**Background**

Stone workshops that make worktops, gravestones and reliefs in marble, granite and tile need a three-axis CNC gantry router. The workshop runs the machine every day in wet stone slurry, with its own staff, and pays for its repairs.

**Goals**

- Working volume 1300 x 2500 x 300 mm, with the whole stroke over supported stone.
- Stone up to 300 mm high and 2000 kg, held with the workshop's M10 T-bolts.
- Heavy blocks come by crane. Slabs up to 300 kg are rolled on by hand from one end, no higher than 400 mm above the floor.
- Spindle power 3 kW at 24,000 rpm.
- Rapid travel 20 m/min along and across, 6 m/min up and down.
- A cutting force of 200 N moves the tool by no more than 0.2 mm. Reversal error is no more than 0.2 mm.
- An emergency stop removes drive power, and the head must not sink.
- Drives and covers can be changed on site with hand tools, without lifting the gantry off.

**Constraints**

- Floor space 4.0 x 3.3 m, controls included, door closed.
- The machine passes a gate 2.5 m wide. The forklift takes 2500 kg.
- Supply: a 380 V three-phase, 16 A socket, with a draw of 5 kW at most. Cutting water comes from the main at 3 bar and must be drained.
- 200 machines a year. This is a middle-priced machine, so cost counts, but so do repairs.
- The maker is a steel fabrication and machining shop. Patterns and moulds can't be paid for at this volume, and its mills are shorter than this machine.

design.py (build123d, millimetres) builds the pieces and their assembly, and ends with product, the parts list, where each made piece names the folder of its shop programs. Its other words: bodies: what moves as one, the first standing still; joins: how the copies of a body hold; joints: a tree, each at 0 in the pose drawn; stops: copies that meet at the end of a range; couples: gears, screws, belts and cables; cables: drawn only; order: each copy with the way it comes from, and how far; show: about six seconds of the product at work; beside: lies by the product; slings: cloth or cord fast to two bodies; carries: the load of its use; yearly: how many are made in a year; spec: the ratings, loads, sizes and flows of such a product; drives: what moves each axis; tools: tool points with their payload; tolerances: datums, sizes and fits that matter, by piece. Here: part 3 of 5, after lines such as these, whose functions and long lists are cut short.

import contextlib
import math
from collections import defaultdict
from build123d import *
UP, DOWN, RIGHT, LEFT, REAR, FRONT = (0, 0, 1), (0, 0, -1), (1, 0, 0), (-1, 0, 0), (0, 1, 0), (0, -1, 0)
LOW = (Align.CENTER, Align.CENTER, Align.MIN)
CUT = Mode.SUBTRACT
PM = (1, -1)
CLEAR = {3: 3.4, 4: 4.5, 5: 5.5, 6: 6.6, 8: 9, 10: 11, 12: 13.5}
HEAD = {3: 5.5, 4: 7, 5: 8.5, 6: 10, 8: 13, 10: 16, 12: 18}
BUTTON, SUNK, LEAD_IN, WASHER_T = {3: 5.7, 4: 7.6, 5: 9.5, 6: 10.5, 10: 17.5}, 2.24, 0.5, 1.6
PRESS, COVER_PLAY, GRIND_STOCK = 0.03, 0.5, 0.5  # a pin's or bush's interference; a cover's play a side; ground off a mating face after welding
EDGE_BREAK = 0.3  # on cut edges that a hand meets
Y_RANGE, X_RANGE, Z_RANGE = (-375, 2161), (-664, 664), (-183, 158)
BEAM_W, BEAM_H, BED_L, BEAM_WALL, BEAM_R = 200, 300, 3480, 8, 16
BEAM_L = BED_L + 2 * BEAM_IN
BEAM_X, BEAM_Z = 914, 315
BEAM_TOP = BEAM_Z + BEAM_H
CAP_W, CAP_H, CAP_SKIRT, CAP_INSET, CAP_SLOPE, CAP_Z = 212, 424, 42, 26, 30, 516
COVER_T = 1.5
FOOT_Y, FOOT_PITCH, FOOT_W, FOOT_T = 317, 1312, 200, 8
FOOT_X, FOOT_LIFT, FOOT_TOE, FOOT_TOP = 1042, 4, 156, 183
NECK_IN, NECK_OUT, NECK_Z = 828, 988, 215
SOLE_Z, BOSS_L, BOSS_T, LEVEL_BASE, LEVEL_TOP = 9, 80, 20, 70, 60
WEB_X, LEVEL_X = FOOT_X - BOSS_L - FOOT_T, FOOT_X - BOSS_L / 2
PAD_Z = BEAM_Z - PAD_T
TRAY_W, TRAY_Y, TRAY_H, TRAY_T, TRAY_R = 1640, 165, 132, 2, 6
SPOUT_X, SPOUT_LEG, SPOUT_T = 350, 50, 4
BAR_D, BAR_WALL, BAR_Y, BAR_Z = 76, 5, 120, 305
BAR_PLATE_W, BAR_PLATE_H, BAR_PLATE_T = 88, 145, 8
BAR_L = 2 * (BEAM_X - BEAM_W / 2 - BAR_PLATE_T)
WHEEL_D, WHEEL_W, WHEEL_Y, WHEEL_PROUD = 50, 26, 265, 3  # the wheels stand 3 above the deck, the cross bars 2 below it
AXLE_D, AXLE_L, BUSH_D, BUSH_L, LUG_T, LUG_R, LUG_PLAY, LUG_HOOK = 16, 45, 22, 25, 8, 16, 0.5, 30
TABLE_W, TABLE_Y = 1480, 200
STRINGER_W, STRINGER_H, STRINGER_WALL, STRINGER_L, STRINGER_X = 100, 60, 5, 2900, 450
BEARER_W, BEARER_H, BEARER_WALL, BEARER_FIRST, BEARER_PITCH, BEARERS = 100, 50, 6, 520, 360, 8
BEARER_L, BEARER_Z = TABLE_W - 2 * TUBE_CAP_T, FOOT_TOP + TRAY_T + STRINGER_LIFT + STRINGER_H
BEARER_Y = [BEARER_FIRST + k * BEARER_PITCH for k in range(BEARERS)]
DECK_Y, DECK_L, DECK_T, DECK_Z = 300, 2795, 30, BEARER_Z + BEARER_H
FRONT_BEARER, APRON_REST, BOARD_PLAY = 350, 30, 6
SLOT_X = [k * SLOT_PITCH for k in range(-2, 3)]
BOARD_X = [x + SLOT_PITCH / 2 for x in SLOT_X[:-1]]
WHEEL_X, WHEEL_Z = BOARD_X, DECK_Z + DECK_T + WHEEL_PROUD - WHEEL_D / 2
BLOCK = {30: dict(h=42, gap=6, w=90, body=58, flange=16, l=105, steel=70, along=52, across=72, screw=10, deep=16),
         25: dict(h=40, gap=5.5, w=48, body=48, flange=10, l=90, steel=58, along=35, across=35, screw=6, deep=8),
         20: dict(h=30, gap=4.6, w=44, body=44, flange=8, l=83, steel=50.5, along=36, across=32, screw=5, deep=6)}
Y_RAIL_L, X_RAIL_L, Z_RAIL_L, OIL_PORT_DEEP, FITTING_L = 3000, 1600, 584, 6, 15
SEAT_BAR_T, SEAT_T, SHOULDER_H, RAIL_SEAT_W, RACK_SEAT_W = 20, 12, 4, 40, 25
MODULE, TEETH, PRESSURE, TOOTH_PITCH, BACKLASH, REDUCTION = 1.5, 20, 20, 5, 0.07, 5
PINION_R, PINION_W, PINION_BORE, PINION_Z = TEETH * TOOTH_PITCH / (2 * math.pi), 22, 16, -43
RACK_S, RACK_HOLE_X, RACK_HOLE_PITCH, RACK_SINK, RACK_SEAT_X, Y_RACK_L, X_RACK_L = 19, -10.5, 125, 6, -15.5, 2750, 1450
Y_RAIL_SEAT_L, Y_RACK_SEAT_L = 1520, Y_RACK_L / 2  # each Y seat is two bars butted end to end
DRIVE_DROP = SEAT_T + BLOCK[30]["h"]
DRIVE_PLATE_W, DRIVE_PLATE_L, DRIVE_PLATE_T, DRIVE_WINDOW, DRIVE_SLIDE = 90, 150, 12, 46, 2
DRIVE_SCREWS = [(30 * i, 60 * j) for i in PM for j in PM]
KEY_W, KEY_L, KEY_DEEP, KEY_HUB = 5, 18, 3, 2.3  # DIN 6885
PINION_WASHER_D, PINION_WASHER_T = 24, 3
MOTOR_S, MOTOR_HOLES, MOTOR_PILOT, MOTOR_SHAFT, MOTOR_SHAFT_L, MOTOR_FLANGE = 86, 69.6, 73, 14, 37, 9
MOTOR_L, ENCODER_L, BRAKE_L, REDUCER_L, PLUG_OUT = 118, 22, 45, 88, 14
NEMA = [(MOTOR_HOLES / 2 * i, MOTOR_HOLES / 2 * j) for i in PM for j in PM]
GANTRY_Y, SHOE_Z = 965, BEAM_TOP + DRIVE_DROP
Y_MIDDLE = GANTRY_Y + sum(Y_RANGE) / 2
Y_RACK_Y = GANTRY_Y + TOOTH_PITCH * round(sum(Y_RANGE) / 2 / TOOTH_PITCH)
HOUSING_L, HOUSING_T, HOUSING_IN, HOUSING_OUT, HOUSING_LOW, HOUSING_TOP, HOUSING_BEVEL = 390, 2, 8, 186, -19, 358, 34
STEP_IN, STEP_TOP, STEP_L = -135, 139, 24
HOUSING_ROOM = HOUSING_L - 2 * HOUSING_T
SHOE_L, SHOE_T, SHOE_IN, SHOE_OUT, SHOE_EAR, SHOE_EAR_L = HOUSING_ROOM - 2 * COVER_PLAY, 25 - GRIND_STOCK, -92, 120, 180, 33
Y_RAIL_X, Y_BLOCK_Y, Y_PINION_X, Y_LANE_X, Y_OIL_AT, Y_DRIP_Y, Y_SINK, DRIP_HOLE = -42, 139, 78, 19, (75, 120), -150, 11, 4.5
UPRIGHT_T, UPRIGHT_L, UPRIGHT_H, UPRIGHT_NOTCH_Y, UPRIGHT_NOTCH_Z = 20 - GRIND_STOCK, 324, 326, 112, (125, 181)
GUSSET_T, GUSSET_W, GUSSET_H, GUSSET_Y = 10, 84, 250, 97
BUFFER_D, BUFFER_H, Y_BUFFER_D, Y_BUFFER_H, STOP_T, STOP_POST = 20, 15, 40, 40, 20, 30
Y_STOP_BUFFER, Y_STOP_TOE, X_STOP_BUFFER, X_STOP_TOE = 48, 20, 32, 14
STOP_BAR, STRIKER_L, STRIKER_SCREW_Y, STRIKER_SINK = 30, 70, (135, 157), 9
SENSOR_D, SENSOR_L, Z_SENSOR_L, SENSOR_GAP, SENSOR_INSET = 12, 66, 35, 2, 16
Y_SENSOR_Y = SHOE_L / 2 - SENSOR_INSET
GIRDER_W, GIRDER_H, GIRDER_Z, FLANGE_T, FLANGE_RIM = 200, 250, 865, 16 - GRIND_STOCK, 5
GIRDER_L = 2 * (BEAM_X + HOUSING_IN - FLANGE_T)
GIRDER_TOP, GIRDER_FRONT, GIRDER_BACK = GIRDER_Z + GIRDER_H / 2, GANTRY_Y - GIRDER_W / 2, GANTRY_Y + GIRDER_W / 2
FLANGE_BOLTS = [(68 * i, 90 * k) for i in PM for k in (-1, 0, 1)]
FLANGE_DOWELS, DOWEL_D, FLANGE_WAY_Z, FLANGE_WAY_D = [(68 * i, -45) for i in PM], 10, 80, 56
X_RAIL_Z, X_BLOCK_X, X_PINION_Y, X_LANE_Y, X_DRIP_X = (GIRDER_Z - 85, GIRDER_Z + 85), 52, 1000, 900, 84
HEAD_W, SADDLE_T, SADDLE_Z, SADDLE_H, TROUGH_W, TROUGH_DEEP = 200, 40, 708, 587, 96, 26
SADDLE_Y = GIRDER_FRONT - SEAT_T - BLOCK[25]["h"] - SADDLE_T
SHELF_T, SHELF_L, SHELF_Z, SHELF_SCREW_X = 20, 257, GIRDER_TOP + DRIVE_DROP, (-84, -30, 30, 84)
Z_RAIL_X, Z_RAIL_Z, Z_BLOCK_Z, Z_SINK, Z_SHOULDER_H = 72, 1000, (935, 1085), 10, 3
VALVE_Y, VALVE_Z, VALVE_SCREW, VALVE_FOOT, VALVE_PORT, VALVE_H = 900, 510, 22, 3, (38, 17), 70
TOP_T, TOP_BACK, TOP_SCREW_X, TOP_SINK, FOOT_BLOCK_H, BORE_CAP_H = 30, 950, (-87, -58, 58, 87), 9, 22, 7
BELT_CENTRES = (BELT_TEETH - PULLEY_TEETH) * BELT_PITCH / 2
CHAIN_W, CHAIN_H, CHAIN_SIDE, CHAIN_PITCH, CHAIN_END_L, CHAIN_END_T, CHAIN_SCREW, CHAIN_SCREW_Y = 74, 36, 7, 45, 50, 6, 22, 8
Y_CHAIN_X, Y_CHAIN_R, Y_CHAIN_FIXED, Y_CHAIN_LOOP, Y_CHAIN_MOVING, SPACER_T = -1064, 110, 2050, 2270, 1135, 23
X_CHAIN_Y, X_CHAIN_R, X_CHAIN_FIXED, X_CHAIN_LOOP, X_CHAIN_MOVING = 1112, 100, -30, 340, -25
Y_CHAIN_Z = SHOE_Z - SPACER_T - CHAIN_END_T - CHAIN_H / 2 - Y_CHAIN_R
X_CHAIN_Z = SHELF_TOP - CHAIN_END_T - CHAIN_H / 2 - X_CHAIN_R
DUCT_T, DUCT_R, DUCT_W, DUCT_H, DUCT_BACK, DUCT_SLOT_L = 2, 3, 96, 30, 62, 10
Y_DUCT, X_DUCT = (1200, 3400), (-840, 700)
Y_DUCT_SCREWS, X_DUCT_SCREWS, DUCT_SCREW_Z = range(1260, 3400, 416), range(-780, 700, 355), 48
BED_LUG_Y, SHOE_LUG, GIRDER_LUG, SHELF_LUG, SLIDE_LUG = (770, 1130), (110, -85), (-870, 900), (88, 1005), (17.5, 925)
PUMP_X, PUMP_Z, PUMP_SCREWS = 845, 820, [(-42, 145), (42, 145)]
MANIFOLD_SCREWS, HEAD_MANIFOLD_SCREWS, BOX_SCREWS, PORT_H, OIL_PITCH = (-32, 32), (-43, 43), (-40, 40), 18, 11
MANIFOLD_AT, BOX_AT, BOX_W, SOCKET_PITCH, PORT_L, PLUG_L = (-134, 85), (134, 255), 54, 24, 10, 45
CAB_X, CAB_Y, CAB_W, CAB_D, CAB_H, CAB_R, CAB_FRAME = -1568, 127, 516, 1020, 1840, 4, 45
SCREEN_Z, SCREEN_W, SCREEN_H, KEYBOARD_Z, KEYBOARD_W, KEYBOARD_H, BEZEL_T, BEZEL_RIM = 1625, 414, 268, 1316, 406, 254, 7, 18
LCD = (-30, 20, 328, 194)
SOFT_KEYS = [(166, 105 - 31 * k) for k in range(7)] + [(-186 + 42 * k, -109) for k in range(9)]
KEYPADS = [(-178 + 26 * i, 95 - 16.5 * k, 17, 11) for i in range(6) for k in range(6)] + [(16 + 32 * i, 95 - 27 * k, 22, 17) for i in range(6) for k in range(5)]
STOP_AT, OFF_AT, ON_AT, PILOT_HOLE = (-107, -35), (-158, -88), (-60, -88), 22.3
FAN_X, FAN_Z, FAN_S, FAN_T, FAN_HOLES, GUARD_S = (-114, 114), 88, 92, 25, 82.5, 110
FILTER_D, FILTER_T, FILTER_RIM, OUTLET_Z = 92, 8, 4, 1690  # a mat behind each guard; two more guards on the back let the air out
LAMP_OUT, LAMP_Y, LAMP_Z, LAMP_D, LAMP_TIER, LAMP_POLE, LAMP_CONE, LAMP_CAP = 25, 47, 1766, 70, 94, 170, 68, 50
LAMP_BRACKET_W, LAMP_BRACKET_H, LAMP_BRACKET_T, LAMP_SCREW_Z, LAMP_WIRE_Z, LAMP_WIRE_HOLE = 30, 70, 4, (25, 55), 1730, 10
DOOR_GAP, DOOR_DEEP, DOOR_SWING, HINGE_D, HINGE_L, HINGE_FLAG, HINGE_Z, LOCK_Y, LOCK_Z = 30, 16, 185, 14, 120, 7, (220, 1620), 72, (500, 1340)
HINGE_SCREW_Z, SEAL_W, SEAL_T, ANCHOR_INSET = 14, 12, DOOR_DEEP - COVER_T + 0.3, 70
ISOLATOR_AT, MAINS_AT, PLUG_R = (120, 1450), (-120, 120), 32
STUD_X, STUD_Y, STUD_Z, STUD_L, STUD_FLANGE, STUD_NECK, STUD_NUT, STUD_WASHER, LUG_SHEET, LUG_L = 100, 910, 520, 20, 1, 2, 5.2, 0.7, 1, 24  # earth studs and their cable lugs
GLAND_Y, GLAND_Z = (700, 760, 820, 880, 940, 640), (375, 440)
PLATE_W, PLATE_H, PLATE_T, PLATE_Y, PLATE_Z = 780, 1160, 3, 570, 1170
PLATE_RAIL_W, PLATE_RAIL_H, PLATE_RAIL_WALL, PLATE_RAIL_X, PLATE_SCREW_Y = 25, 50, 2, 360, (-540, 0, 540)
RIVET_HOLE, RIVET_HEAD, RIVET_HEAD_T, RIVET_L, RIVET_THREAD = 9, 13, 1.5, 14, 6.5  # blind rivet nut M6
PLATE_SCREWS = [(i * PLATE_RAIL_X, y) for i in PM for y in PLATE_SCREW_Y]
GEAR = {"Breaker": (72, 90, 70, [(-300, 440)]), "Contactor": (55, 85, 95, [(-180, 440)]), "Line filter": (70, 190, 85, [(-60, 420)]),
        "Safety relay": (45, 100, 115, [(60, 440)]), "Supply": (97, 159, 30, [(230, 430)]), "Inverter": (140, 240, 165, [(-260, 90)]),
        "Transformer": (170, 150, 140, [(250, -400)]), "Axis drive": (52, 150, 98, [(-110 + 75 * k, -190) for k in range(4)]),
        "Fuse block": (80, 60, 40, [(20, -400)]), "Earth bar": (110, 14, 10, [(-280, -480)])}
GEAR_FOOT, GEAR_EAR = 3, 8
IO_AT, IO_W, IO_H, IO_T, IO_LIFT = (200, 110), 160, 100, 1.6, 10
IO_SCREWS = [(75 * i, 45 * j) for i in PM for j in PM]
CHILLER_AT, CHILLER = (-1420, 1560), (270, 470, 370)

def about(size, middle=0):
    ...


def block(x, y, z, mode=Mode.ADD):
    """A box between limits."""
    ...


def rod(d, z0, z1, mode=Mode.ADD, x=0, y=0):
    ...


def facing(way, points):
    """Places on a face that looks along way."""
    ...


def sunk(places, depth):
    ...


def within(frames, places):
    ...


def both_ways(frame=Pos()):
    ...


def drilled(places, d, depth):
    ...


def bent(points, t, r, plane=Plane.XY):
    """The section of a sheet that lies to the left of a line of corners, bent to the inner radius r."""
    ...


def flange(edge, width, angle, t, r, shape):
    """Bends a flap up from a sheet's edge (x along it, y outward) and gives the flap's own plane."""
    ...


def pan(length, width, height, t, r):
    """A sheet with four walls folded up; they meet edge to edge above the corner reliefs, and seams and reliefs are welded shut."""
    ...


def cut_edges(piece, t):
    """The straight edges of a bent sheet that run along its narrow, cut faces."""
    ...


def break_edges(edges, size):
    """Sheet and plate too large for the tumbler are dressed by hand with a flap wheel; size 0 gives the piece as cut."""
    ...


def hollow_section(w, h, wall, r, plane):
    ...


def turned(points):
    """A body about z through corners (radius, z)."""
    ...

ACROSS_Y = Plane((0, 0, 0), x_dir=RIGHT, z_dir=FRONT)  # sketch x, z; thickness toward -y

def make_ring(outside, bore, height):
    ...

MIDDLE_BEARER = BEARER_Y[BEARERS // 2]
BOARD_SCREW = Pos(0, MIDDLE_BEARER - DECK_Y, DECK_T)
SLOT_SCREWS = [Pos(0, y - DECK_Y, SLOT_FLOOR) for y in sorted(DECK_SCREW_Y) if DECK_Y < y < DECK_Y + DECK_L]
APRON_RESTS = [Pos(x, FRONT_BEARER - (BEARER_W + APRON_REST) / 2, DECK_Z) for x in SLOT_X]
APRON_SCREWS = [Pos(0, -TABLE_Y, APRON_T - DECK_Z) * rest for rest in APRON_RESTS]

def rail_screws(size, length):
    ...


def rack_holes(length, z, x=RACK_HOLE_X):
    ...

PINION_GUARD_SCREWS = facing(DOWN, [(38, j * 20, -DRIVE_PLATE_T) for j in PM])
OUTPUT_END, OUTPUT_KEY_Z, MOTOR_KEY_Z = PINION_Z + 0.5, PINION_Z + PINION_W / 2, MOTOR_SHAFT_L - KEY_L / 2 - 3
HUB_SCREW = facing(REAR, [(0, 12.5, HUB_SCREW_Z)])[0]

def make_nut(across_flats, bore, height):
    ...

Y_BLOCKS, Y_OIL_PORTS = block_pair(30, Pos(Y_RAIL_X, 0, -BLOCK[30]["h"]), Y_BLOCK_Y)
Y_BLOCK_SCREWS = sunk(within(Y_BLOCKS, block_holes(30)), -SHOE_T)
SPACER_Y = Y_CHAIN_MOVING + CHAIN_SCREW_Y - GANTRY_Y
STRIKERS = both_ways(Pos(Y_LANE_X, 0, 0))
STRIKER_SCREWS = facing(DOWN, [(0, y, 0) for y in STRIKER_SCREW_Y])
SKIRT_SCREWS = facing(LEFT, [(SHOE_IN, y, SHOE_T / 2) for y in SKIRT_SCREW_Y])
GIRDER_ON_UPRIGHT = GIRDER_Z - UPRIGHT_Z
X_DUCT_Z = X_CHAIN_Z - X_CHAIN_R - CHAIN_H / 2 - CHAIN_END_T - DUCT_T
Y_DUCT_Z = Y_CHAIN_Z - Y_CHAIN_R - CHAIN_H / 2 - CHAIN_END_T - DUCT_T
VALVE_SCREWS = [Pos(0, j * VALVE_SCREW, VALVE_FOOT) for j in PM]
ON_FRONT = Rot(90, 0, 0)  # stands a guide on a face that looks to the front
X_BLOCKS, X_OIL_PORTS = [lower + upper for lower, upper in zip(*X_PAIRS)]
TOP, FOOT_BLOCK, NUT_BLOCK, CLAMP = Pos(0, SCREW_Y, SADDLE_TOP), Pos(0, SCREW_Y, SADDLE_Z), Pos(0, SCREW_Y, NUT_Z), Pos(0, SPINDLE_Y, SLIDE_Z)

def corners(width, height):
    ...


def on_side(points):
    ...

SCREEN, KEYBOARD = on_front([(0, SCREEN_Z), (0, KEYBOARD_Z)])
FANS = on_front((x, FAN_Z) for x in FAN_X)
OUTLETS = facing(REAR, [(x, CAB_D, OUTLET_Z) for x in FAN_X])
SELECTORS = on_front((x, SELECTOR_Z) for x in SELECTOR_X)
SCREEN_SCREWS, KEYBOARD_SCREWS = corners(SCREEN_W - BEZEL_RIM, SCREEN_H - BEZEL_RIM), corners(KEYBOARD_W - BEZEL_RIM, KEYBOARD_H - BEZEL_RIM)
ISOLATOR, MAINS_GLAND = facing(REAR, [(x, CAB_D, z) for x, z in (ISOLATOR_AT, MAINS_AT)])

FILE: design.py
GLANDS = on_side((y, z) for z in GLAND_Z for y in GLAND_Y)


def make_cabinet_shell():
    w, t = CAB_W / 2, COVER_T
    with BuildPart() as shell:
        extrude(bent([(-w, CAB_FRAME), (-w, 0), (w, 0), (w, CAB_D), (-w, CAB_D), (-w, CAB_D - CAB_FRAME)], t, CAB_R, Plane.XY.offset(t)), CAB_H - 2 * t)
        for place, width, height in ((SCREEN, SCREEN_W, SCREEN_H), (KEYBOARD, KEYBOARD_W, KEYBOARD_H)):
            with BuildSketch(Plane(place)):
                RectangleRounded(width - 2 * BEZEL_RIM, height - 2 * BEZEL_RIM, 3)
            extrude(amount=-t, mode=CUT)
        drilled(within([SCREEN], SCREEN_SCREWS) + within([KEYBOARD], KEYBOARD_SCREWS) + within(FANS + OUTLETS, corners(FAN_HOLES, FAN_HOLES)), CLEAR[4], t)
        drilled(on_side((LAMP_Y, LAMP_Z + z) for z in LAMP_SCREW_Z), CLEAR[4], t)
        drilled(on_side([(LAMP_Y, LAMP_WIRE_Z)]), LAMP_WIRE_HOLE, t)
        drilled(FANS + OUTLETS, FILTER_D - 2 * FILTER_RIM, t)
        drilled([*SELECTORS, ISOLATOR], PILOT_HOLE, t)
        drilled([*GLANDS, MAINS_GLAND], 20.3, t)
    return shell.part


def make_cabinet_lid(edge_break=EDGE_BREAK):
    """The roof; its lip completes the door frame."""
    t, r, lip = COVER_T, CAB_R + COVER_T, CAB_D - 2 * CAB_FRAME - 1
    with BuildPart() as lid:
        with BuildSketch():
            RectangleRounded(CAB_W, CAB_D, r)
            with Locations((-CAB_W / 2, 0)):
                Rectangle(2 * r, lip + 1, mode=CUT)
        extrude(amount=t)
        break_edges(lid.edges().group_by(Axis.Z)[0].filter_by(lambda edge: abs(edge.center().Y) > 1 or edge.center().X > 0), edge_break)
        flange(Plane(Pos(r - CAB_W / 2, 0, 0) * Rot(0, 0, 90)), lip - 3, 90, t, CAB_R, [(1.5 - lip / 2, 0), (lip / 2 - 1.5, 0), (lip / 2 - 1.5, CAB_FRAME - r), (1.5 - lip / 2, CAB_FRAME - r)])
    return lid.part


def make_cabinet_floor():
    """The cabinet is too narrow to stand a push at its top, and is set up on four M10 floor anchors."""
    with BuildPart() as floor:
        add(make_cabinet_lid(edge_break=0))
        drilled(sunk(corners(CAB_W - 2 * ANCHOR_INSET, CAB_D - 2 * ANCHOR_INSET), -COVER_T), CLEAR[10], COVER_T)
    return floor.part


def make_door(edge_break=EDGE_BREAK):
    """Face down; x runs up the cabinet and y toward its front."""
    with BuildPart() as door:
        pan(CAB_H - 2 * DOOR_GAP, CAB_D - 2 * DOOR_GAP, DOOR_DEEP, COVER_T, CAB_R)
        break_edges(cut_edges(door, COVER_T), edge_break)
        with BuildSketch():
            with Locations(*[(z - CAB_H / 2, CAB_D / 2 - LOCK_Y) for z in LOCK_Z]):
                Circle(9.6)
        extrude(amount=COVER_T, mode=CUT)
    return door.part


def make_door_seal():
    """Stuck in round the door's rim; 20 thick when free, it is squeezed by 26 % on the frame."""
    length, width = [size - 2 * (DOOR_GAP + COVER_T + COVER_PLAY) for size in (CAB_H, CAB_D)]
    with BuildPart() as seal:
        with BuildSketch():
            RectangleRounded(length, width, SEAL_W)
        extrude(amount=SEAL_T)
        fillet(seal.edges().group_by(Axis.Z)[0], CAB_R)
        block(about(length - 2 * SEAL_W), about(width - 2 * SEAL_W), (0, SEAL_T), CUT)
    return seal.part


HINGE_SCREW = facing(FRONT, [(0, -HINGE_D / 2, HINGE_SCREW_Z)])[0]


def make_hinge_half(pin):
    """A set screw in the socket reaches into a groove of the pin, so that the door can't be lifted off."""
    r, h = HINGE_D / 2, HINGE_L / 2
    low, high = about(5, HINGE_SCREW_Z)
    with BuildPart() as half:
        if pin:
            turned([(0, -h), (3, -h), (r, 8 - h), (r, 0), (3.95, 0), (3.95, low), (2.4, low), (2.4, high), (3.95, high), (3.95, 26), (3, 27), (0, 27)])
        else:
            turned([(4, 0), (r, 0), (r, h - 8), (3, h), (0, h), (0, 29), (4, 29)])
            drilled([HINGE_SCREW], 4, r)
        reach, length = (r, (8 - h, 0)) if pin else (r + HINGE_FLAG, (0, h - 8))
        block((r - 2, reach), about(4), length)
        block((reach - 2, reach), (-r, r + 2) if pin else (-3.5, r - 0.5), length)  # weld land
    return half.part


CAM_Z, CAM_T, CAM_SQUARE = -DOOR_DEEP - COVER_T - COVER_PLAY, 2, 8


def make_lock_barrel():
    with BuildPart() as barrel:
        turned([(6.55, 3), (10, 3), (11.5, 0), (9.5, 0), (9.5, CAM_Z + 0.05), (6.55, CAM_Z + 0.05)])
    return barrel.part


def make_lock_plug():
    with BuildPart() as plug:
        rod(13, CAM_Z, 3.05)
        rod(16, 3.05, 5)
        block(about(2), about(8), (0, 5), CUT)
        block(about(CAM_SQUARE), about(CAM_SQUARE), (CAM_Z - CAM_T, CAM_Z))
        drilled(facing(DOWN, [(0, 0, CAM_Z - CAM_T)]), 5, 14)
    return plug.part


def make_lock_cam():
    with BuildPart() as cam:
        with BuildSketch():
            with Locations((0, 12)):
                RectangleRounded(16, 40, 4)
            Rectangle(CAM_SQUARE, CAM_SQUARE, mode=CUT)
        extrude(amount=-CAM_T)
    return cam.part


def make_bezel(width, height, screws):
    with BuildPart() as bezel:
        with BuildSketch():
            RectangleRounded(width, height, 4)
        extrude(amount=BEZEL_T)
        drilled(within(screws, [Rot(180, 0, 0)]), 4, BEZEL_T - 1)
    return bezel.part


def make_controller():
    x, y, w, h = LCD
    with BuildPart() as case:
        add(make_bezel(SCREEN_W, SCREEN_H, SCREEN_SCREWS))
        block(about(SCREEN_W - 2 * BEZEL_RIM - 6), about(SCREEN_H - 2 * BEZEL_RIM - 6), (-80, 0))
        block(about(w, x), about(h, y), (BEZEL_T - 3, BEZEL_T), CUT)
        with Locations(*[(x, y, BEZEL_T - 1) for x, y in SOFT_KEYS]):
            Box(24, 14, 1, align=LOW, mode=CUT)
    return case.part


def make_slab(width, height, t):
    with BuildPart() as slab:
        Box(width, height, t, align=LOW)
    return slab.part


def make_keyboard():
    with BuildPart() as panel:
        add(make_bezel(KEYBOARD_W, KEYBOARD_H, KEYBOARD_SCREWS))
        with Locations(*[(x, y, 0) for x, y in (STOP_AT, OFF_AT, ON_AT)]):
            Cylinder(PILOT_HOLE / 2, BEZEL_T, align=LOW, mode=CUT)
        block(about(KEYBOARD_W - 2 * BEZEL_RIM - 4), (-5, KEYBOARD_H / 2 - BEZEL_RIM - 2), (-22, 0))
        block(about(KEYBOARD_W - 2 * BEZEL_RIM + 6), (-24, 106), (2, 4), CUT)
        with BuildSketch(Plane.XY.offset(4)):
            for x, y, w, h in KEYPADS:
                with Locations((x, y)):
                    Rectangle(w, h)
        extrude(amount=BEZEL_T, mode=CUT)
    return panel.part


def make_key_mat():
    with BuildPart() as mat:
        block(about(KEYBOARD_W - 2 * BEZEL_RIM + 6), (-24, 106), (2, 4))
        with BuildSketch(Plane.XY.offset(4)):
            for x, y, w, h in KEYPADS:
                with Locations((x, y)):
                    Rectangle(w - 0.4, h - 0.4)
        extrude(amount=BEZEL_T - 2)
    return mat.part


def make_operator(kind):
    """The front of a 22 mm panel switch."""
    with BuildPart() as head:
        turned([(0, -16), (11, -16), (11, 0), (15, 0), (15, 8), (13.5, 10), (0, 10)])
        if kind == "mushroom":
            turned([(0, 10), (9, 10), (9, 20), (20, 22), (20, 32), (14, 38), (0, 39)])
        elif kind == "button":
            turned([(0, 10), (14, 10), (14, 17), (11, 20), (0, 20)])
        elif kind == "selector":
            block(about(8), about(28), (10, 24))
        else:
            block(about(64), about(64), (0, 6))
            block(about(12), about(50), (6, 30))
    return head.part

def make_contacts(width, depth):
    """The fixing ring and contact blocks behind the panel, which lies on z = 0."""
    with BuildPart() as contacts:
        rod(29, -16, 0)
        block(about(width), about(40), (-depth, -16))
        rod(22, -16, 0, CUT)
    return contacts.part


def make_fan():
    with BuildPart() as fan:
        with BuildSketch():
            RectangleRounded(FAN_S, FAN_S, 5)
            Circle(FAN_S / 2 - 2, mode=CUT)
        extrude(amount=-FAN_T)
        rod(34, -FAN_T, -2)
        block(about(FAN_S - 1), about(4), (-FAN_T, 3 - FAN_T))
        with Locations(*[Rot(0, 0, k * 360 / 7) * Pos(29, 0, -11) * Rot(35, 0, 0) for k in range(7)]):
            Box(25, 18, 1.2)
        drilled(corners(FAN_HOLES, FAN_HOLES), 4, 12)
    return fan.part


def make_fan_guard():
    with BuildPart() as guard:
        with BuildSketch():
            RectangleRounded(GUARD_S, GUARD_S, 4)
            for radius in (40, 31, 22, 13):
                for start in (45, 135, 225, 315):
                    web = math.degrees(4.5 / radius)
                    SlotArc(Edge.make_circle(radius, start_angle=start + web, end_angle=start + 90 - web), 6, mode=CUT)
        extrude(amount=COVER_T)
        drilled(sunk(corners(FAN_HOLES, FAN_HOLES), -COVER_T), CLEAR[4], COVER_T)
    return guard.part


def make_filter_frame():
    with BuildPart() as frame:
        with BuildSketch():
            RectangleRounded(GUARD_S, GUARD_S, 4)
            Circle(FILTER_D / 2, mode=CUT)
        extrude(amount=FILTER_T)
        drilled(sunk(corners(FAN_HOLES, FAN_HOLES), -FILTER_T), CLEAR[4], FILTER_T)
    return frame.part


def make_filter_mat():
    with BuildPart() as mat:
        rod(FILTER_D, 0, FILTER_T)
    return mat.part


def make_lamp_bracket():
    t = LAMP_BRACKET_T
    with BuildPart() as bracket:
        extrude(bent([(0, LAMP_BRACKET_H - t), (0, -t), (LAMP_OUT + 15, -t)], t, t, ACROSS_Y), LAMP_BRACKET_W / 2, both=True)
        drilled([Pos(LAMP_OUT, 0, 0)], 12.5, t)
        drilled(facing(RIGHT, [(t, 0, z) for z in LAMP_SCREW_Z]), 4, t)
    return bracket.part


def make_lamp_base():
    top = LAMP_POLE + LAMP_CONE
    with BuildPart() as base:
        turned([(4, -10), (6, -10), (6, 0), (9, 0), (9, 4), (6, 4), (6, LAMP_POLE), (19, LAMP_POLE), (28, top - 6), (LAMP_D / 2, top - 6), (LAMP_D / 2, top), (0, top), (0, LAMP_POLE), (4, LAMP_POLE)])
    return base.part


def make_lamp_tier():
    return make_ring(LAMP_D, LAMP_D - 6, LAMP_TIER)


def make_lamp_cap():
    with BuildPart() as cap:
        turned([(0, 0), (LAMP_D / 2, 0), (LAMP_D / 2 - 5, LAMP_CAP, 8), (0, LAMP_CAP)])
    return cap.part


def make_gland():
    with BuildPart() as gland:
        add(make_nut(24, 12, 6))
        turned([(6, -10), (10, -10), (10, 10), (12, 10), (12, 22), (8, 28), (6, 28)])
    return gland.part


def make_weld_stud():
    with BuildPart() as stud:
        turned([(0, 0), (3.75, 0), (3.75, STUD_FLANGE), (2.7, STUD_FLANGE), (2.7, STUD_NECK), (3, STUD_NECK), (3, STUD_L - 0.6), (2.4, STUD_L), (0, STUD_L)])
    return stud.part


def make_earth_lug():
    """Its barrel points along x."""
    with BuildPart() as lug:
        rod(12, 0, LUG_SHEET)
        block((0, LUG_L), about(6), (0, LUG_SHEET))
        with BuildSketch(Plane.YZ.offset(LUG_L)):
            with Locations((0, 3.5)):
                Circle(3.2)
        extrude(amount=-10)
        rod(6.4, 0, LUG_SHEET, CUT)
    return lug.part


def make_plate_rail():
    """Holds the mounting plate off the wall, which brings the switchgear's weight toward the cabinet's middle."""
    with BuildPart() as rail:
        extrude(hollow_section(PLATE_RAIL_W, PLATE_RAIL_H, PLATE_RAIL_WALL, 2 * PLATE_RAIL_WALL, ACROSS_Y), PLATE_H / 2, both=True)
        drilled([Pos(0, y, PLATE_RAIL_H / 2) for y in PLATE_SCREW_Y], RIVET_HOLE, PLATE_RAIL_WALL)
    return rail.part


def make_rivet_nut():
    with BuildPart() as nut:
        rod(RIVET_HEAD, 0, RIVET_HEAD_T)
        rod(RIVET_HOLE, -RIVET_L, 0)  # drawn without the collar that setting folds up behind the wall
        rod(6, -RIVET_L, 0, CUT)
        rod(7.2, RIVET_THREAD - RIVET_L, RIVET_HEAD_T, CUT)
    return nut.part


def gear_screws(name):
    width, height = GEAR[name][:2]
    if name == "Earth bar":
        return [Pos(i * (width / 2 + GEAR_EAR), 0) for i in PM]
    return [Pos(i * (width / 2 - GEAR_EAR), j * (height / 2 + GEAR_EAR)) for i in PM for j in PM if width > 100 or i == j]


def gear_places(name):
    return [Pos(x, y) for x, y in GEAR[name][3]]


def make_mounting_plate():
    with BuildPart() as plate:
        with BuildSketch():
            RectangleRounded(PLATE_W, PLATE_H, 8)
        extrude(amount=-PLATE_T)
        drilled([Pos(x, y) for x, y in PLATE_SCREWS], CLEAR[6], PLATE_T)
        drilled([hole for name in GEAR for hole in within(gear_places(name), gear_screws(name))], 4, PLATE_T)
        drilled([Pos(IO_AT[0] + x, IO_AT[1] + y) for x, y in IO_SCREWS], 3, PLATE_T)
    return plate.part


def make_gear(name):
    """Switchgear on its screw feet, with a step for the terminals above and below."""
    width, height, depth = GEAR[name][:3]
    ears = (4 * GEAR_EAR, 0) if name == "Earth bar" else (0, 4 * GEAR_EAR)
    with BuildPart() as unit:
        Box(width + ears[0], height + ears[1], GEAR_FOOT, align=LOW)
        Box(width, height, 0.7 * depth, align=LOW)
        Box(width, 0.7 * height, depth, align=LOW)
        if name in ("Inverter", "Axis drive"):  # cooling fins
            with Locations((-width / 2, 0, 0.45 * depth)):
                with Locations(*[(0, 0, k * depth / 12) for k in range(-4, 3)]):
                    Box(width / 2, height, depth / 24, mode=CUT)
        if name in ("Inverter", "Breaker"):  # keypad or toggle
            block(about(0.6 * width), about(0.2 * height, 0.1 * height), (depth, depth + 8))
        drilled(sunk(gear_screws(name), -GEAR_FOOT), CLEAR[4], GEAR_FOOT)
    return unit.part


def make_io_board():
    with BuildPart() as board:
        Box(IO_W, IO_H, IO_T, align=LOW)
        drilled([Pos(x, y, IO_T) for x, y in IO_SCREWS], 3.2, IO_T)
    return board.part


def make_standoff():
    with BuildPart() as standoff:
        add(make_nut(5.5, 3, IO_LIFT))
        rod(3, -6, 3)
    return standoff.part


def make_chiller():
    width, depth, height = CHILLER
    with BuildPart() as chiller:
        with BuildSketch(Plane.XY.offset(15)):
            RectangleRounded(width, depth, 12)
        extrude(amount=height - 15)
        with Locations(*corners(width - 60, depth - 60)):
            Cylinder(15, 15, align=LOW)
        rod(50, height, height + 10, y=120)
        with Locations((-width / 2, 0, height / 2)):
            with Locations(*[(0, 0, 22 * k) for k in range(-4, 5)]):
                Box(8, 300, 8, mode=CUT)
    return chiller.part


def make_mains_plug():
    with BuildPart() as plug:
        turned([(0, 0), (12, 0), (16, 30), (PLUG_R, 55), (PLUG_R, 95), (28, 95), (28, 131), (25.5, 131), (25.5, 98), (0, 98)])  # IEC 60309, 16 A
        with Locations((0, 0, 98)):
            with PolarLocations(13.25, 5):
                Cylinder(2.5, 30, align=LOW)
    return plug.part


# ---------------------------------------------------------------- standard parts

def make_screw(kind, m, length):
    r = m / 2
    shank = [(0, -length), (r - 0.1 * m, -length), (r, 0.1 * m - length)]
    dome = BUTTON.get(m, 0) / 2
    head, top = {"ISO4762": ([(r, 0), (HEAD[m] / 2, 0), (HEAD[m] / 2, 0.9 * m), (0.45 * HEAD[m], m)], m),
                 "ISO7380": ([(r, 0), (dome, 0), (dome, 0.08 * m), (0.8 * dome, 0.33 * m), (0.42 * dome, 0.55 * m)], 0.55 * m),
                 "ISO10642": ([(r, r - SUNK * r), (SUNK * r, 0)], 0),
                 "ISO4026": ([(r, 0)], 0)}[kind]
    with BuildPart() as screw:
        turned([*shank, *head, (0, top)])
        with BuildSketch(Plane.XY.offset(top)):
            RegularPolygon((0.4 if kind == "ISO4762" else 0.28) * m, 6, major_radius=False)
        extrude(amount=-0.4 * m, mode=CUT)
    return screw.part


def make_pin(d, length):
    with BuildPart() as pin:
        rod(d, 0, length)
        chamfer(pin.edges().filter_by(GeomType.CIRCLE), 0.1 * d)
    return pin.part


# ---------------------------------------------------------------- where the copies sit, in the order in which they are fitted

PLACES, BODIES, JOINS, ORDER = defaultdict(list), defaultdict(list), [], []
BENCHES = [ORDER]
JOINTS, COUPLES, STOPS, SLINGS = [], [], [], []
# The screws of bed, gantry and head are set with medium thread locker; those of the earth lugs have toothed washers


def lay(name, places, body):
    """Notes copies of a piece and gives their names."""
    names = [f"{name}-{len(PLACES[name]) + k + 1}" for k in range(len(places))]
    PLACES[name] += places
    BODIES[body] += names
    return names


def heading(place, way=UP):
    return tuple(round(v, 4) + 0 for v in (place * Pos(way)).position - place.position)


def put(names, way, travel, **how):
    BENCHES[-1].append({"put": names, "from": way, "travel": travel, **how})


def fit(name, places, body, way=UP, travel=100, **how):
    """Lays copies and puts each in from way, which is taken in the copy's own frame."""
    names, steps = lay(name, places, body), defaultdict(list)
    for copy, place in zip(names, places):
        steps[heading(place, way)].append(copy)
    for direction, copies in steps.items():
        put(copies, direction, travel, **how)
    return names


def thread_in(name, places, body, *moves):
    """Lays copies that reach their places by several straight moves, each taken in the copy's own frame, from its place outward."""
    names, steps = lay(name, places, body), defaultdict(list)
    for copy, place in zip(names, places):
        steps[tuple(heading(place, move) for move in moves)].append(copy)
    BENCHES[-1].extend({"put": copies, "path": path} for path, copies in steps.items())
    return names


def fasten(name, places, body, grip=0):
    """Screws whose heads bear at grip above the places."""
    return fit(name, sunk(places, -grip), body, UP, int(name.split("x")[-1]) + 2)


def fasten_on_washers(name, places, body, grip=0):
    fit("Washer " + name.split()[-1].split("x")[0], sunk(places, -grip), body, UP, 10)
    return fasten(name, places, body, grip + WASHER_T)


@contextlib.contextmanager
def bench(name, way=UP, travel=100, path=None):
    """What is fitted inside is built aside and goes in as one."""
    BENCHES.append([])
    yield
    steps = BENCHES.pop()
    BENCHES[-1].extend([{"group": name, "steps": steps}, {"put": ["@" + name], **({"path": path} if path else {"from": way, "travel": travel})}])


def join(kind, names, others):
    """Shares the copies out evenly among the others."""
    JOINS.extend([name, others[k * len(others) // len(names)], kind] for k, name in enumerate(names))


def hinge(name, on, place, **more):
    JOINTS.append({"name": name, "type": "hinge", "on": on, "moves": name, "at": list(place.position), "axis": heading(place), **more})


def slide(name, on, moves, at, axis, stroke):
    JOINTS.append({"name": name, "type": "slide", "on": on, "moves": moves, "at": at, "axis": axis, "range": stroke})


def beam_frames(y, z):
    """One frame on each side beam, x outward."""
    return [side * Pos(BEAM_X, 0, 0) for side in both_ways(Pos(0, y, z))]


ON_END, FLIP, QUARTER, HALF = Rot(0, 90, 0), Rot(180, 0, 0), Rot(0, 0, 90), Rot(0, 0, 180)
slide("Y", "bed", "gantry", (0, GANTRY_Y, SHOE_Z), REAR, Y_RANGE)
slide("X", "gantry", "saddle", (0, GIRDER_FRONT, GIRDER_Z), RIGHT, X_RANGE)
slide("Z", "saddle", "slide", (0, SADDLE_Y, Z_RAIL_Z), UP, Z_RANGE)


def fit_guide(name, size, length, places, body, screw):
    rails = fit(name, places, body, UP, 40)
    fasten(screw, within(places, rail_screws(size, length)), body)
    return rails


def fit_rack(name, length, places, body):
    racks = fit(name, places, body, UP, 40)
    fasten("Screw M5x20", within(places, rack_holes(length, RACK_S - RACK_SINK)), body)
    return racks


def fit_motor(name, place, body, rotor_body, turn=Pos()):
    """Gives case and rotor, with the key in the shaft."""
    put(motor := lay(name, [place], body) + lay(name + " rotor", [place * turn], rotor_body), UP, 100)
    fit("Key", [place * turn * Pos(MOTOR_SHAFT / 2 - KEY_DEEP, 0, MOTOR_KEY_Z)], rotor_body, RIGHT, 10)
    return motor


def fit_rack_drive(name, frame, body, axis, rack, ratio):
    """Plate, reducer, pinion and guard."""
    wheel = name + " pinion"
    put(reducer := lay("Reducer", [frame], body) + lay("Reducer output", [frame], wheel) + lay("Reducer input", [frame * QUARTER.inverse()], name + " rotor"), UP, 100)
    fit("Drive plate", [frame], body, DOWN, 50)
    fasten("Sunk screw M6x25", within([frame], facing(DOWN, [(x, y, -DRIVE_PLATE_T) for x, y in NEMA])), body)
    fit("Key", [frame * Pos(PINION_BORE / 2 - KEY_DEEP, 0, OUTPUT_KEY_Z)], wheel, RIGHT, 10)
    pinion = fit("Pinion", [frame * Pos(0, 0, PINION_Z)], wheel, DOWN, 30)
    fit("Pinion washer", [frame * Pos(0, 0, PINION_Z - PINION_WASHER_T)], wheel, DOWN, 10)
    fasten("Button screw M5x16", [frame * Pos(0, 0, PINION_Z) * FLIP], wheel, PINION_WASHER_T)
    fit("Pinion guard", [frame], body, DOWN, 60)
    fasten("Button screw M4x8", within([frame], PINION_GUARD_SCREWS), body, COVER_T)
    hinge(wheel, body, frame)
    hinge(name + " rotor", body, frame)
    COUPLES.append({"follows": wheel, "drive": axis, "ratio": ratio, "between": [pinion[0], rack]})
    COUPLES.append({"follows": name + " rotor", "drive": wheel, "ratio": REDUCTION, "between": reducer[:0:-1], "unit": True})


def fit_rack_motor(name, frame, body):
    place = frame * Pos(0, 0, REDUCER_L) * FLIP
    with bench(name + " motor", UP, 50):
        motor = fit_motor("Motor", place, body, name + " rotor", QUARTER)
    fasten("Screw M6x20", [frame * Pos(x, y, REDUCER_L) for x, y in NEMA], body, MOTOR_FLANGE)
    fit("Set screw M5x5", sunk([frame * QUARTER.inverse() * HUB_SCREW], 0.5), name + " rotor", UP, MOTOR_S / 2)
    return motor


def fit_sensors(places, body, nut_z, name="Limit switch"):
    fit(name, places, body, UP, 80)
    fit("Nut M12x1", sunk(places, -nut_z), body, UP, 50)


def fit_lugs(places, body):
    fit("Earth lug", places, body, UP, 10)
    fit("Toothed washer", sunk(places, -LUG_SHEET), body, UP, 10)
    fasten("Button screw M6x12", places, body, LUG_SHEET + STUD_WASHER)


def fit_port_block(name, places, body, screws):
    fit(name, places, body, UP, 30)
    fasten("Screw M4x25", within(places, [Pos(0, y, PORT_H) for y in screws]), body)


def fit_chain(name, frame, runs, radius, fixed, moving, path):
    """Gives the places of the screws in its lower and upper end."""
    ends = [frame * Pos(0, -runs[0], -radius), frame * Pos(0, -runs[1], radius) * Rot(0, 180, 0)]
    BENCHES[-1].append({"put": lay(name, [frame], fixed) + lay("Chain end", ends[:1], fixed) + lay("Chain end", ends[1:], moving), "path": path})
    return [within([end], facing(DOWN, [(i * CHAIN_SCREW, CHAIN_SCREW_Y, -CHAIN_H / 2 - CHAIN_END_T) for i in PM])) for end in ends]


def fit_bellows(name, places, frames, fixed, moving):
    bellows = fit(name, places, moving, UP, 400)
    for ends in frames:
        join("glue", bellows, ends)  # self-adhesive hook-and-loop tape, which peels off for service
    SLINGS.extend([copy, fixed, moving] for copy in bellows)


def fit_bed():
    feet = [Pos(0, FOOT_Y + k * FOOT_PITCH, 0) for k in range(3)]
    tops, pads = [], []
    for k, foot in enumerate(feet):
        with bench(f"cross foot {k + 1}", REAR, BEAM_L):
            sole = fit("Foot sole", [foot * Pos(0, 0, SOLE_Z)], "bed")
            sides = fit("Foot side", within(both_ways(foot), [Pos(0, (FOOT_W - FOOT_T) / 2, 0)]), "bed", REAR)
            webs = fit("Foot web", within(both_ways(foot), [Pos(WEB_X, 0, (PAD_Z + SOLE_Z + FOOT_T) / 2) * ON_END]), "bed", LEFT, 300)
            bosses = fit("Foot boss", within(both_ways(foot), [Pos(LEVEL_X, 0, SOLE_Z)]), "bed", RIGHT)
            necks = fit("Foot neck", within(both_ways(foot), [Pos(NECK_IN, 0, (PAD_Z + FOOT_TOP - FOOT_T) / 2) * ON_END]), "bed", LEFT, 150)
            top = fit("Foot top", [foot * Pos(0, 0, FOOT_TOP - FOOT_T)], "bed", UP, 150)
            own = fit("Foot pad", within(both_ways(foot), [Pos(BEAM_X, 0, PAD_Z)]), "bed")
            for side in sides:
                join("weld", sole + webs + bosses + necks + top + own, [side])
            join("weld", bosses, webs)
        tops, pads = tops + top, pads + own
        if not k:
            tray = fit("Tray", [Pos(0, BED_L / 2, FOOT_TOP)], "bed", REAR, 300)
    join("weld", tops, tray)
    beams = [fit(name, [Pos(i * BEAM_X, 0, BEAM_Z + BEAM_H / 2)], "bed")[0] for name, i in (("Side beam", 1), ("Left side beam", -1))]
    join("weld", pads, beams * 3)
    spout_z = FOOT_TOP - (SPOUT_LEG + SPOUT_T) / math.sqrt(2)
    join("weld", fit("Spout", [Pos(i * SPOUT_X, TRAY_Y, spout_z) * Rot(0, -45, 0) for i in PM], "bed", FRONT), ["Foot side-2"])
    for y in (BAR_Y, BED_L - BAR_Y):
        with bench(f"cross bar at {y}", DOWN, 200):
            bar = fit("Cross bar", [Pos(0, y, BAR_Z)], "bed")
            plates = fit("Bar plate", within(both_ways(Pos(0, y, BAR_Z)), [Pos((BAR_L + BAR_PLATE_T) / 2, 0, 0)]), "bed", RIGHT)
        join("weld", plates, bar)
        join("weld", plates, beams)
    stringers, bearers = [], []
    for i in PM:
        places = [foot * Pos(i * STRINGER_X, j * (FOOT_W - FOOT_T) / 2, FOOT_TOP + TRAY_T) for foot in feet for j in PM]
        join("weld", pads := fit("Stringer pad", places, "bed", UP, 450), tray)
        middle = Pos(i * STRINGER_X, TABLE_Y + STRINGER_L / 2, BEARER_Z - STRINGER_H / 2)
        with bench(f"stringer at {i * STRINGER_X}", UP, 450):
            stringers += fit("Stringer", [middle * Pos(0, -STRINGER_L / 2, 0)], "bed")
            join("weld", fit("Stringer cap", within(both_ways(middle), [Pos(0, -STRINGER_L / 2, 0)]), "bed", FRONT), stringers[-1:])
        join("weld", pads, stringers[-1:])
    for y in (FRONT_BEARER, *BEARER_Y):
        middle = Pos(0, y, BEARER_Z + BEARER_H / 2)
        with bench(f"bearer at {y}", UP, 400):
            bearers += fit("Middle bearer" if y == MIDDLE_BEARER else "Bearer", [middle], "bed")
            join("weld", fit("Bearer cap", within(both_ways(middle), [Pos(BEARER_L / 2, 0, 0)]), "bed", RIGHT), bearers[-1:])
    for stringer in stringers:
        join("weld", bearers, [stringer])
    axles = [Pos(x, WHEEL_Y, WHEEL_Z) * ON_END * QUARTER for x in WHEEL_X]
    lugs = [fit("Wheel lug", [axle * Pos(0, 0, i * (WHEEL_W / 2 + LUG_PLAY + LUG_T / 2)) for i in PM], "bed", REAR, 60) for axle in axles]
    join("weld", sum(lugs, []), bearers[:1])
    join("weld", fit("Apron rest", APRON_RESTS, "bed", FRONT, 60), bearers[:1])

    tops, pitch_lines = beam_frames(Y_MIDDLE, BEAM_TOP), within(beam_frames(Y_RACK_Y, BEAM_TOP), [Pos(Y_PINION_X - PINION_R, 0, 0)])
    for j in PM:
        join("weld", fit("Y rail seat", within(tops, [Pos(Y_RAIL_X, j * Y_RAIL_SEAT_L / 2, 0)]), "bed"), beams)
        join("weld", fit("Y rack seat", within(pitch_lines, [Pos(RACK_SEAT_X, j * Y_RACK_SEAT_L / 2, 0)]), "bed"), beams)
    reach = Y_MIDDLE - (GANTRY_Y + Y_RANGE[0] - SHOE_L / 2 - Y_BUFFER_H)
    stops = [end * Pos(0, -reach, 0) for top in tops for end in both_ways(top * Pos(Y_LANE_X, 0, 0))]
    join("weld", fit("Y stop", stops, "bed"), beams)
    join("weld", fit("End plate", BEAM_ENDS, "bed", FRONT), beams)

    fit("Levelling foot", levellers := [side * Pos(LEVEL_X, 0, 0) for foot in feet for side in both_ways(foot)], "bed", DOWN, LEVEL_TOP)
    thread_in("Nut M20", sunk(levellers, -SOLE_Z - BOSS_T), "bed", (0, 0, 40), (100, 0, 0))
    for k, (axle, pair) in enumerate(zip(axles, lugs)):
        hinge(name := f"wheel {k + 1}", "bed", axle)
        with bench(name, UP, 60):
            wheel = fit("Wheel", [axle * Pos(0, 0, -WHEEL_W / 2)], name)
            join("press", fit("Wheel bush", [axle * Pos(0, 0, -BUSH_L / 2)], name, UP, 30), wheel)
        join("press", pair, fit("Axle pin", [axle * Pos(0, 0, -AXLE_L / 2)], "bed", UP, 50))
    fit("Apron", apron := [Pos(0, TABLE_Y, DECK_Z)], "bed", UP, 350)
    fasten("Button screw M6x12", within(apron, APRON_SCREWS), "bed")
    fit("Deck board", boards := [Pos(x, DECK_Y, DECK_Z) for x in BOARD_X], "bed", UP, 350)
    fasten("Sunk screw M6x40", within(boards, [BOARD_SCREW]), "bed")
    fit("T-slot", slots := [Pos(x, DECK_Y, DECK_Z) for x in SLOT_X], "bed", UP, 350)
    fasten("Table screw M6x16", within(slots, SLOT_SCREWS), "bed")

    fit_guide("Y rail", 30, Y_RAIL_L, within(tops, [Pos(Y_RAIL_X, 0, SEAT_T)]), "bed", "Screw M8x25")
    racks = fit_rack("Y rack", Y_RACK_L, sunk(pitch_lines, -SEAT_T), "bed")
    for place in sorted(within(GANTRY_ENDS, Y_BLOCKS), key=lambda place: -place.position.Y):
        to_end = Y_MIDDLE - Y_RAIL_L / 2 - BLOCK[30]["l"] - place.position.Y
        thread_in("Y block", [place], "gantry", heading(place, (0, to_end, 0)), (0, 0, 150))
    buffers = fit("Y buffer", within(stops, facing(REAR, [(0, 0, Y_STOP_BUFFER)])), "bed", UP, 20)
    STOPS.extend({"joint": "Y", "at": end, "between": ["Shoe-1", buffer]} for end, buffer in zip(Y_RANGE, buffers))
    fit("Water valve", [VALVE], "bed")
    fasten("Button screw M6x12", within([VALVE], VALVE_SCREWS), "bed")
    fit("Y duct", [Y_DUCT_AT], "bed", RIGHT)
    fasten_on_washers("Button screw M6x12", within([Y_DUCT_AT], facing(RIGHT, [(DUCT_T, Y_DUCT[0] - y, DUCT_SCREW_Z) for y in Y_DUCT_SCREWS])), "bed")
    fit_lugs(BED_EARTHS, "bed")
    return racks


BEAM_ENDS = [end * Pos(0, -BEAM_L / 2, 0) for beam in beam_frames(BED_L / 2, CAP_Z) for end in both_ways(beam)]
GANTRY_ENDS = beam_frames(GANTRY_Y, SHOE_Z)
UPRIGHTS = within(GANTRY_ENDS, [Pos(HOUSING_IN, 0, SHOE_T)])
Y_DRIVES, X_DRIVE = within(GANTRY_ENDS, [Pos(Y_PINION_X, 0, 0)]), Pos(0, X_PINION_Y, SHELF_Z) * QUARTER
Y_DUCT_AT, X_DUCT_AT = Pos(-BEAM_X - BEAM_W / 2, Y_DUCT[0], Y_DUCT_Z) * Rot(0, 0, 180), Pos(X_DUCT[0], GIRDER_BACK, X_DUCT_Z) * QUARTER
Y_CHAIN_RUNS, X_CHAIN_RUNS = (Y_CHAIN_LOOP - Y_CHAIN_FIXED, Y_CHAIN_LOOP - Y_CHAIN_MOVING), (X_CHAIN_LOOP - X_CHAIN_FIXED, X_CHAIN_LOOP - X_CHAIN_MOVING)
Y_CHAIN, X_CHAIN = Pos(Y_CHAIN_X, Y_CHAIN_LOOP, Y_CHAIN_Z), Pos(X_CHAIN_LOOP, X_CHAIN_Y, X_CHAIN_Z) * Rot(0, 0, -90)
Z_MOTOR, PUMP = TOP * Pos(0, BELT_CENTRES, TOP_T), Pos(PUMP_X, GIRDER_BACK, PUMP_Z)
BED_EARTHS = [Location(Plane((-BEAM_X - BEAM_W / 2, y, Y_DUCT_Z + DUCT_SCREW_Z), x_dir=way, z_dir=LEFT)) for y, way in zip(BED_LUG_Y, (DOWN, REAR))]
VALVE = Location(Plane((-BEAM_X - BEAM_W / 2, VALVE_Y, VALVE_Z), x_dir=REAR, z_dir=LEFT))
SHOE_EARTH = GANTRY_ENDS[1] * Location(Plane((*SHOE_LUG, 0), x_dir=FRONT, z_dir=DOWN))
GIRDER_EARTH = Location(Plane((GIRDER_LUG[0], GIRDER_BACK, GIRDER_LUG[1]), x_dir=RIGHT, z_dir=REAR))
RACK_RATIO = math.degrees(1 / PINION_R)


def on_uprights(points):
    return within(UPRIGHTS, [Location(Plane((UPRIGHT_T, y, z), x_dir=REAR, z_dir=RIGHT)) for y, z in points])


def fit_girder():
    middle = Pos(0, GANTRY_Y, GIRDER_Z)
    girder = fit("Girder", [middle], "gantry")
    join("weld", flanges := fit("Girder flange", ends := within(both_ways(middle), [Pos(GIRDER_L / 2 + FLANGE_T, 0, 0)]), "gantry", RIGHT), girder)
    join("weld", fit("X rail seat", seats := [Pos(0, GIRDER_FRONT, z) * ON_FRONT * QUARTER for z in X_RAIL_Z], "gantry"), girder)
    join("weld", fit("X rack seat", [X_DRIVE * Pos(RACK_SEAT_X - PINION_R, 0, -DRIVE_DROP)], "gantry"), girder)
    reach = X_RANGE[1] + HEAD_W / 2 + BUFFER_H
    stops = within(both_ways(Pos(0, X_LANE_Y, GIRDER_TOP) * Rot(0, 0, -90)), [Pos(0, -reach, 0)])
    join("weld", fit("X stop", stops, "gantry"), girder)
    fit_guide("X rail", 25, X_RAIL_L, sunk(seats, -SEAT_T), "gantry", "Screw M6x20")
    rack = fit_rack("X rack", X_RACK_L, [X_DRIVE * Pos(-PINION_R, 0, SEAT_T - DRIVE_DROP)], "gantry")
    buffers = fit("Buffer", within(stops, facing(REAR, [(0, 0, X_STOP_BUFFER)])), "gantry", UP, 20)
    STOPS.extend({"joint": "X", "at": end, "between": ["Stop bar-1", buffer]} for end, buffer in zip(X_RANGE, buffers))
    for place in sorted(X_BLOCKS, key=lambda place: place.position.X):
        put(lay("X block", [place], "saddle"), RIGHT, X_RAIL_L)
    fit("Oil fitting", X_OIL_PORTS, "saddle", UP, 20)
    join("press", fit("Pin 10x35", within(ends, facing(RIGHT, [(-FLANGE_T, y, z) for y, z in FLANGE_DOWELS])), "gantry", UP, 40), flanges)
    return rack


def fit_gantry(racks):
    fit("Oil fitting", within(GANTRY_ENDS, Y_OIL_PORTS), "gantry", UP, 20)
    # The gantry goes on the blocks in one piece, so that the play of their screws takes up its error in length
    with bench("gantry", UP, 100):
        x_rack = fit_girder()
        for k, (end, upright) in enumerate(zip(GANTRY_ENDS, UPRIGHTS)):
            with bench(f"gantry end {k + 1}", heading(end, RIGHT), 150):
                shoe = fit("Shoe", [end], "gantry")
                wall = fit("Upright", [upright], "gantry")
                gussets = fit("Gusset", [upright * Pos(UPRIGHT_T, j * GUSSET_Y, 0) for j in PM], "gantry", RIGHT)
                fit("Striker", strikers := within([end], STRIKERS), "gantry", DOWN, 40)
                fasten("Screw M8x35", within(strikers, STRIKER_SCREWS), "gantry", STOP_BAR - STRIKER_SINK)
            join("weld", wall + gussets, shoe)
            join("weld", gussets, wall)
        fasten("Screw M12x35", on_uprights((y, GIRDER_ON_UPRIGHT + z) for y, z in FLANGE_BOLTS), "gantry")
    fasten("Screw M10x25", within(GANTRY_ENDS, Y_BLOCK_SCREWS), "gantry", -Y_SINK)
    fit_sensors(within(GANTRY_ENDS, [Pos(Y_LANE_X, j * Y_SENSOR_Y, Y_STOP_TOE + SENSOR_GAP - DRIVE_DROP) for j in PM]), "gantry", DRIVE_DROP + SHOE_T - Y_STOP_TOE - SENSOR_GAP)
    fit("Skirt", GANTRY_ENDS, "gantry", LEFT, 40)
    fasten("Button screw M5x12", within(GANTRY_ENDS, SKIRT_SCREWS), "gantry", COVER_T)
    fit_port_block("Oil manifold", on_uprights([MANIFOLD_AT]), "gantry", MANIFOLD_SCREWS)
    fit_port_block("Sensor box", on_uprights([BOX_AT]), "gantry", BOX_SCREWS)
    fit_lugs([SHOE_EARTH, GIRDER_EARTH], "gantry")

    motors = []
    for name, frame, rack, i in zip(("right", "left"), Y_DRIVES, racks, PM):
        with bench(name + " drive", heading(frame, RIGHT), 150):
            fit_rack_drive(name, frame, "gantry", "Y", rack, i * RACK_RATIO)
        fasten_on_washers("Screw M8x40", [frame * Pos(x, y, 0) for x, y in DRIVE_SCREWS], "gantry", SHOE_T)
        motors += fit_rack_motor(name, frame, "gantry")
    lower, upper = fit_chain("Y chain", Y_CHAIN, Y_CHAIN_RUNS, Y_CHAIN_R, "bed", "gantry", [(0, 80, 0), (0, 0, 400)])
    fit("Chain spacer", [GANTRY_ENDS[1] * Pos(-Y_CHAIN_X - BEAM_X, -SPACER_Y, 0)], "gantry", RIGHT)
    fasten_on_washers("Button screw M6x10", lower, "bed", DUCT_T)
    fasten_on_washers("Screw M6x55", upper, "gantry", SPACER_T + SHOE_T)
    for k, end in enumerate(GANTRY_ENDS):
        with bench(f"housing {k + 1}", UP, 400):
            wrap = fit("Housing wrap", [end], "gantry")
            for j in PM:
                wall = fit("Housing wall", [end * Pos(0, j * (HOUSING_L - HOUSING_T) / 2, 0)], "gantry", (0, j, 0))
                join("weld", wrap + fit("Housing step", [end * Pos(0, j * (HOUSING_ROOM - STEP_L) / 2, 0)], "gantry", (0, -j, 0)), wall)
    fit("X duct", [X_DUCT_AT], "gantry", RIGHT)
    fasten_on_washers("Button screw M6x12", within([X_DUCT_AT], facing(RIGHT, [(DUCT_T, X_DUCT[0] - x, DUCT_SCREW_Z) for x in X_DUCT_SCREWS])), "gantry")
    fit("Oil pump", [PUMP], "gantry", REAR)
    fasten("Button screw M6x12", within([PUMP], facing(REAR, [(x, 3, z) for x, z in PUMP_SCREWS])), "gantry")
    return motors, x_rack[0]
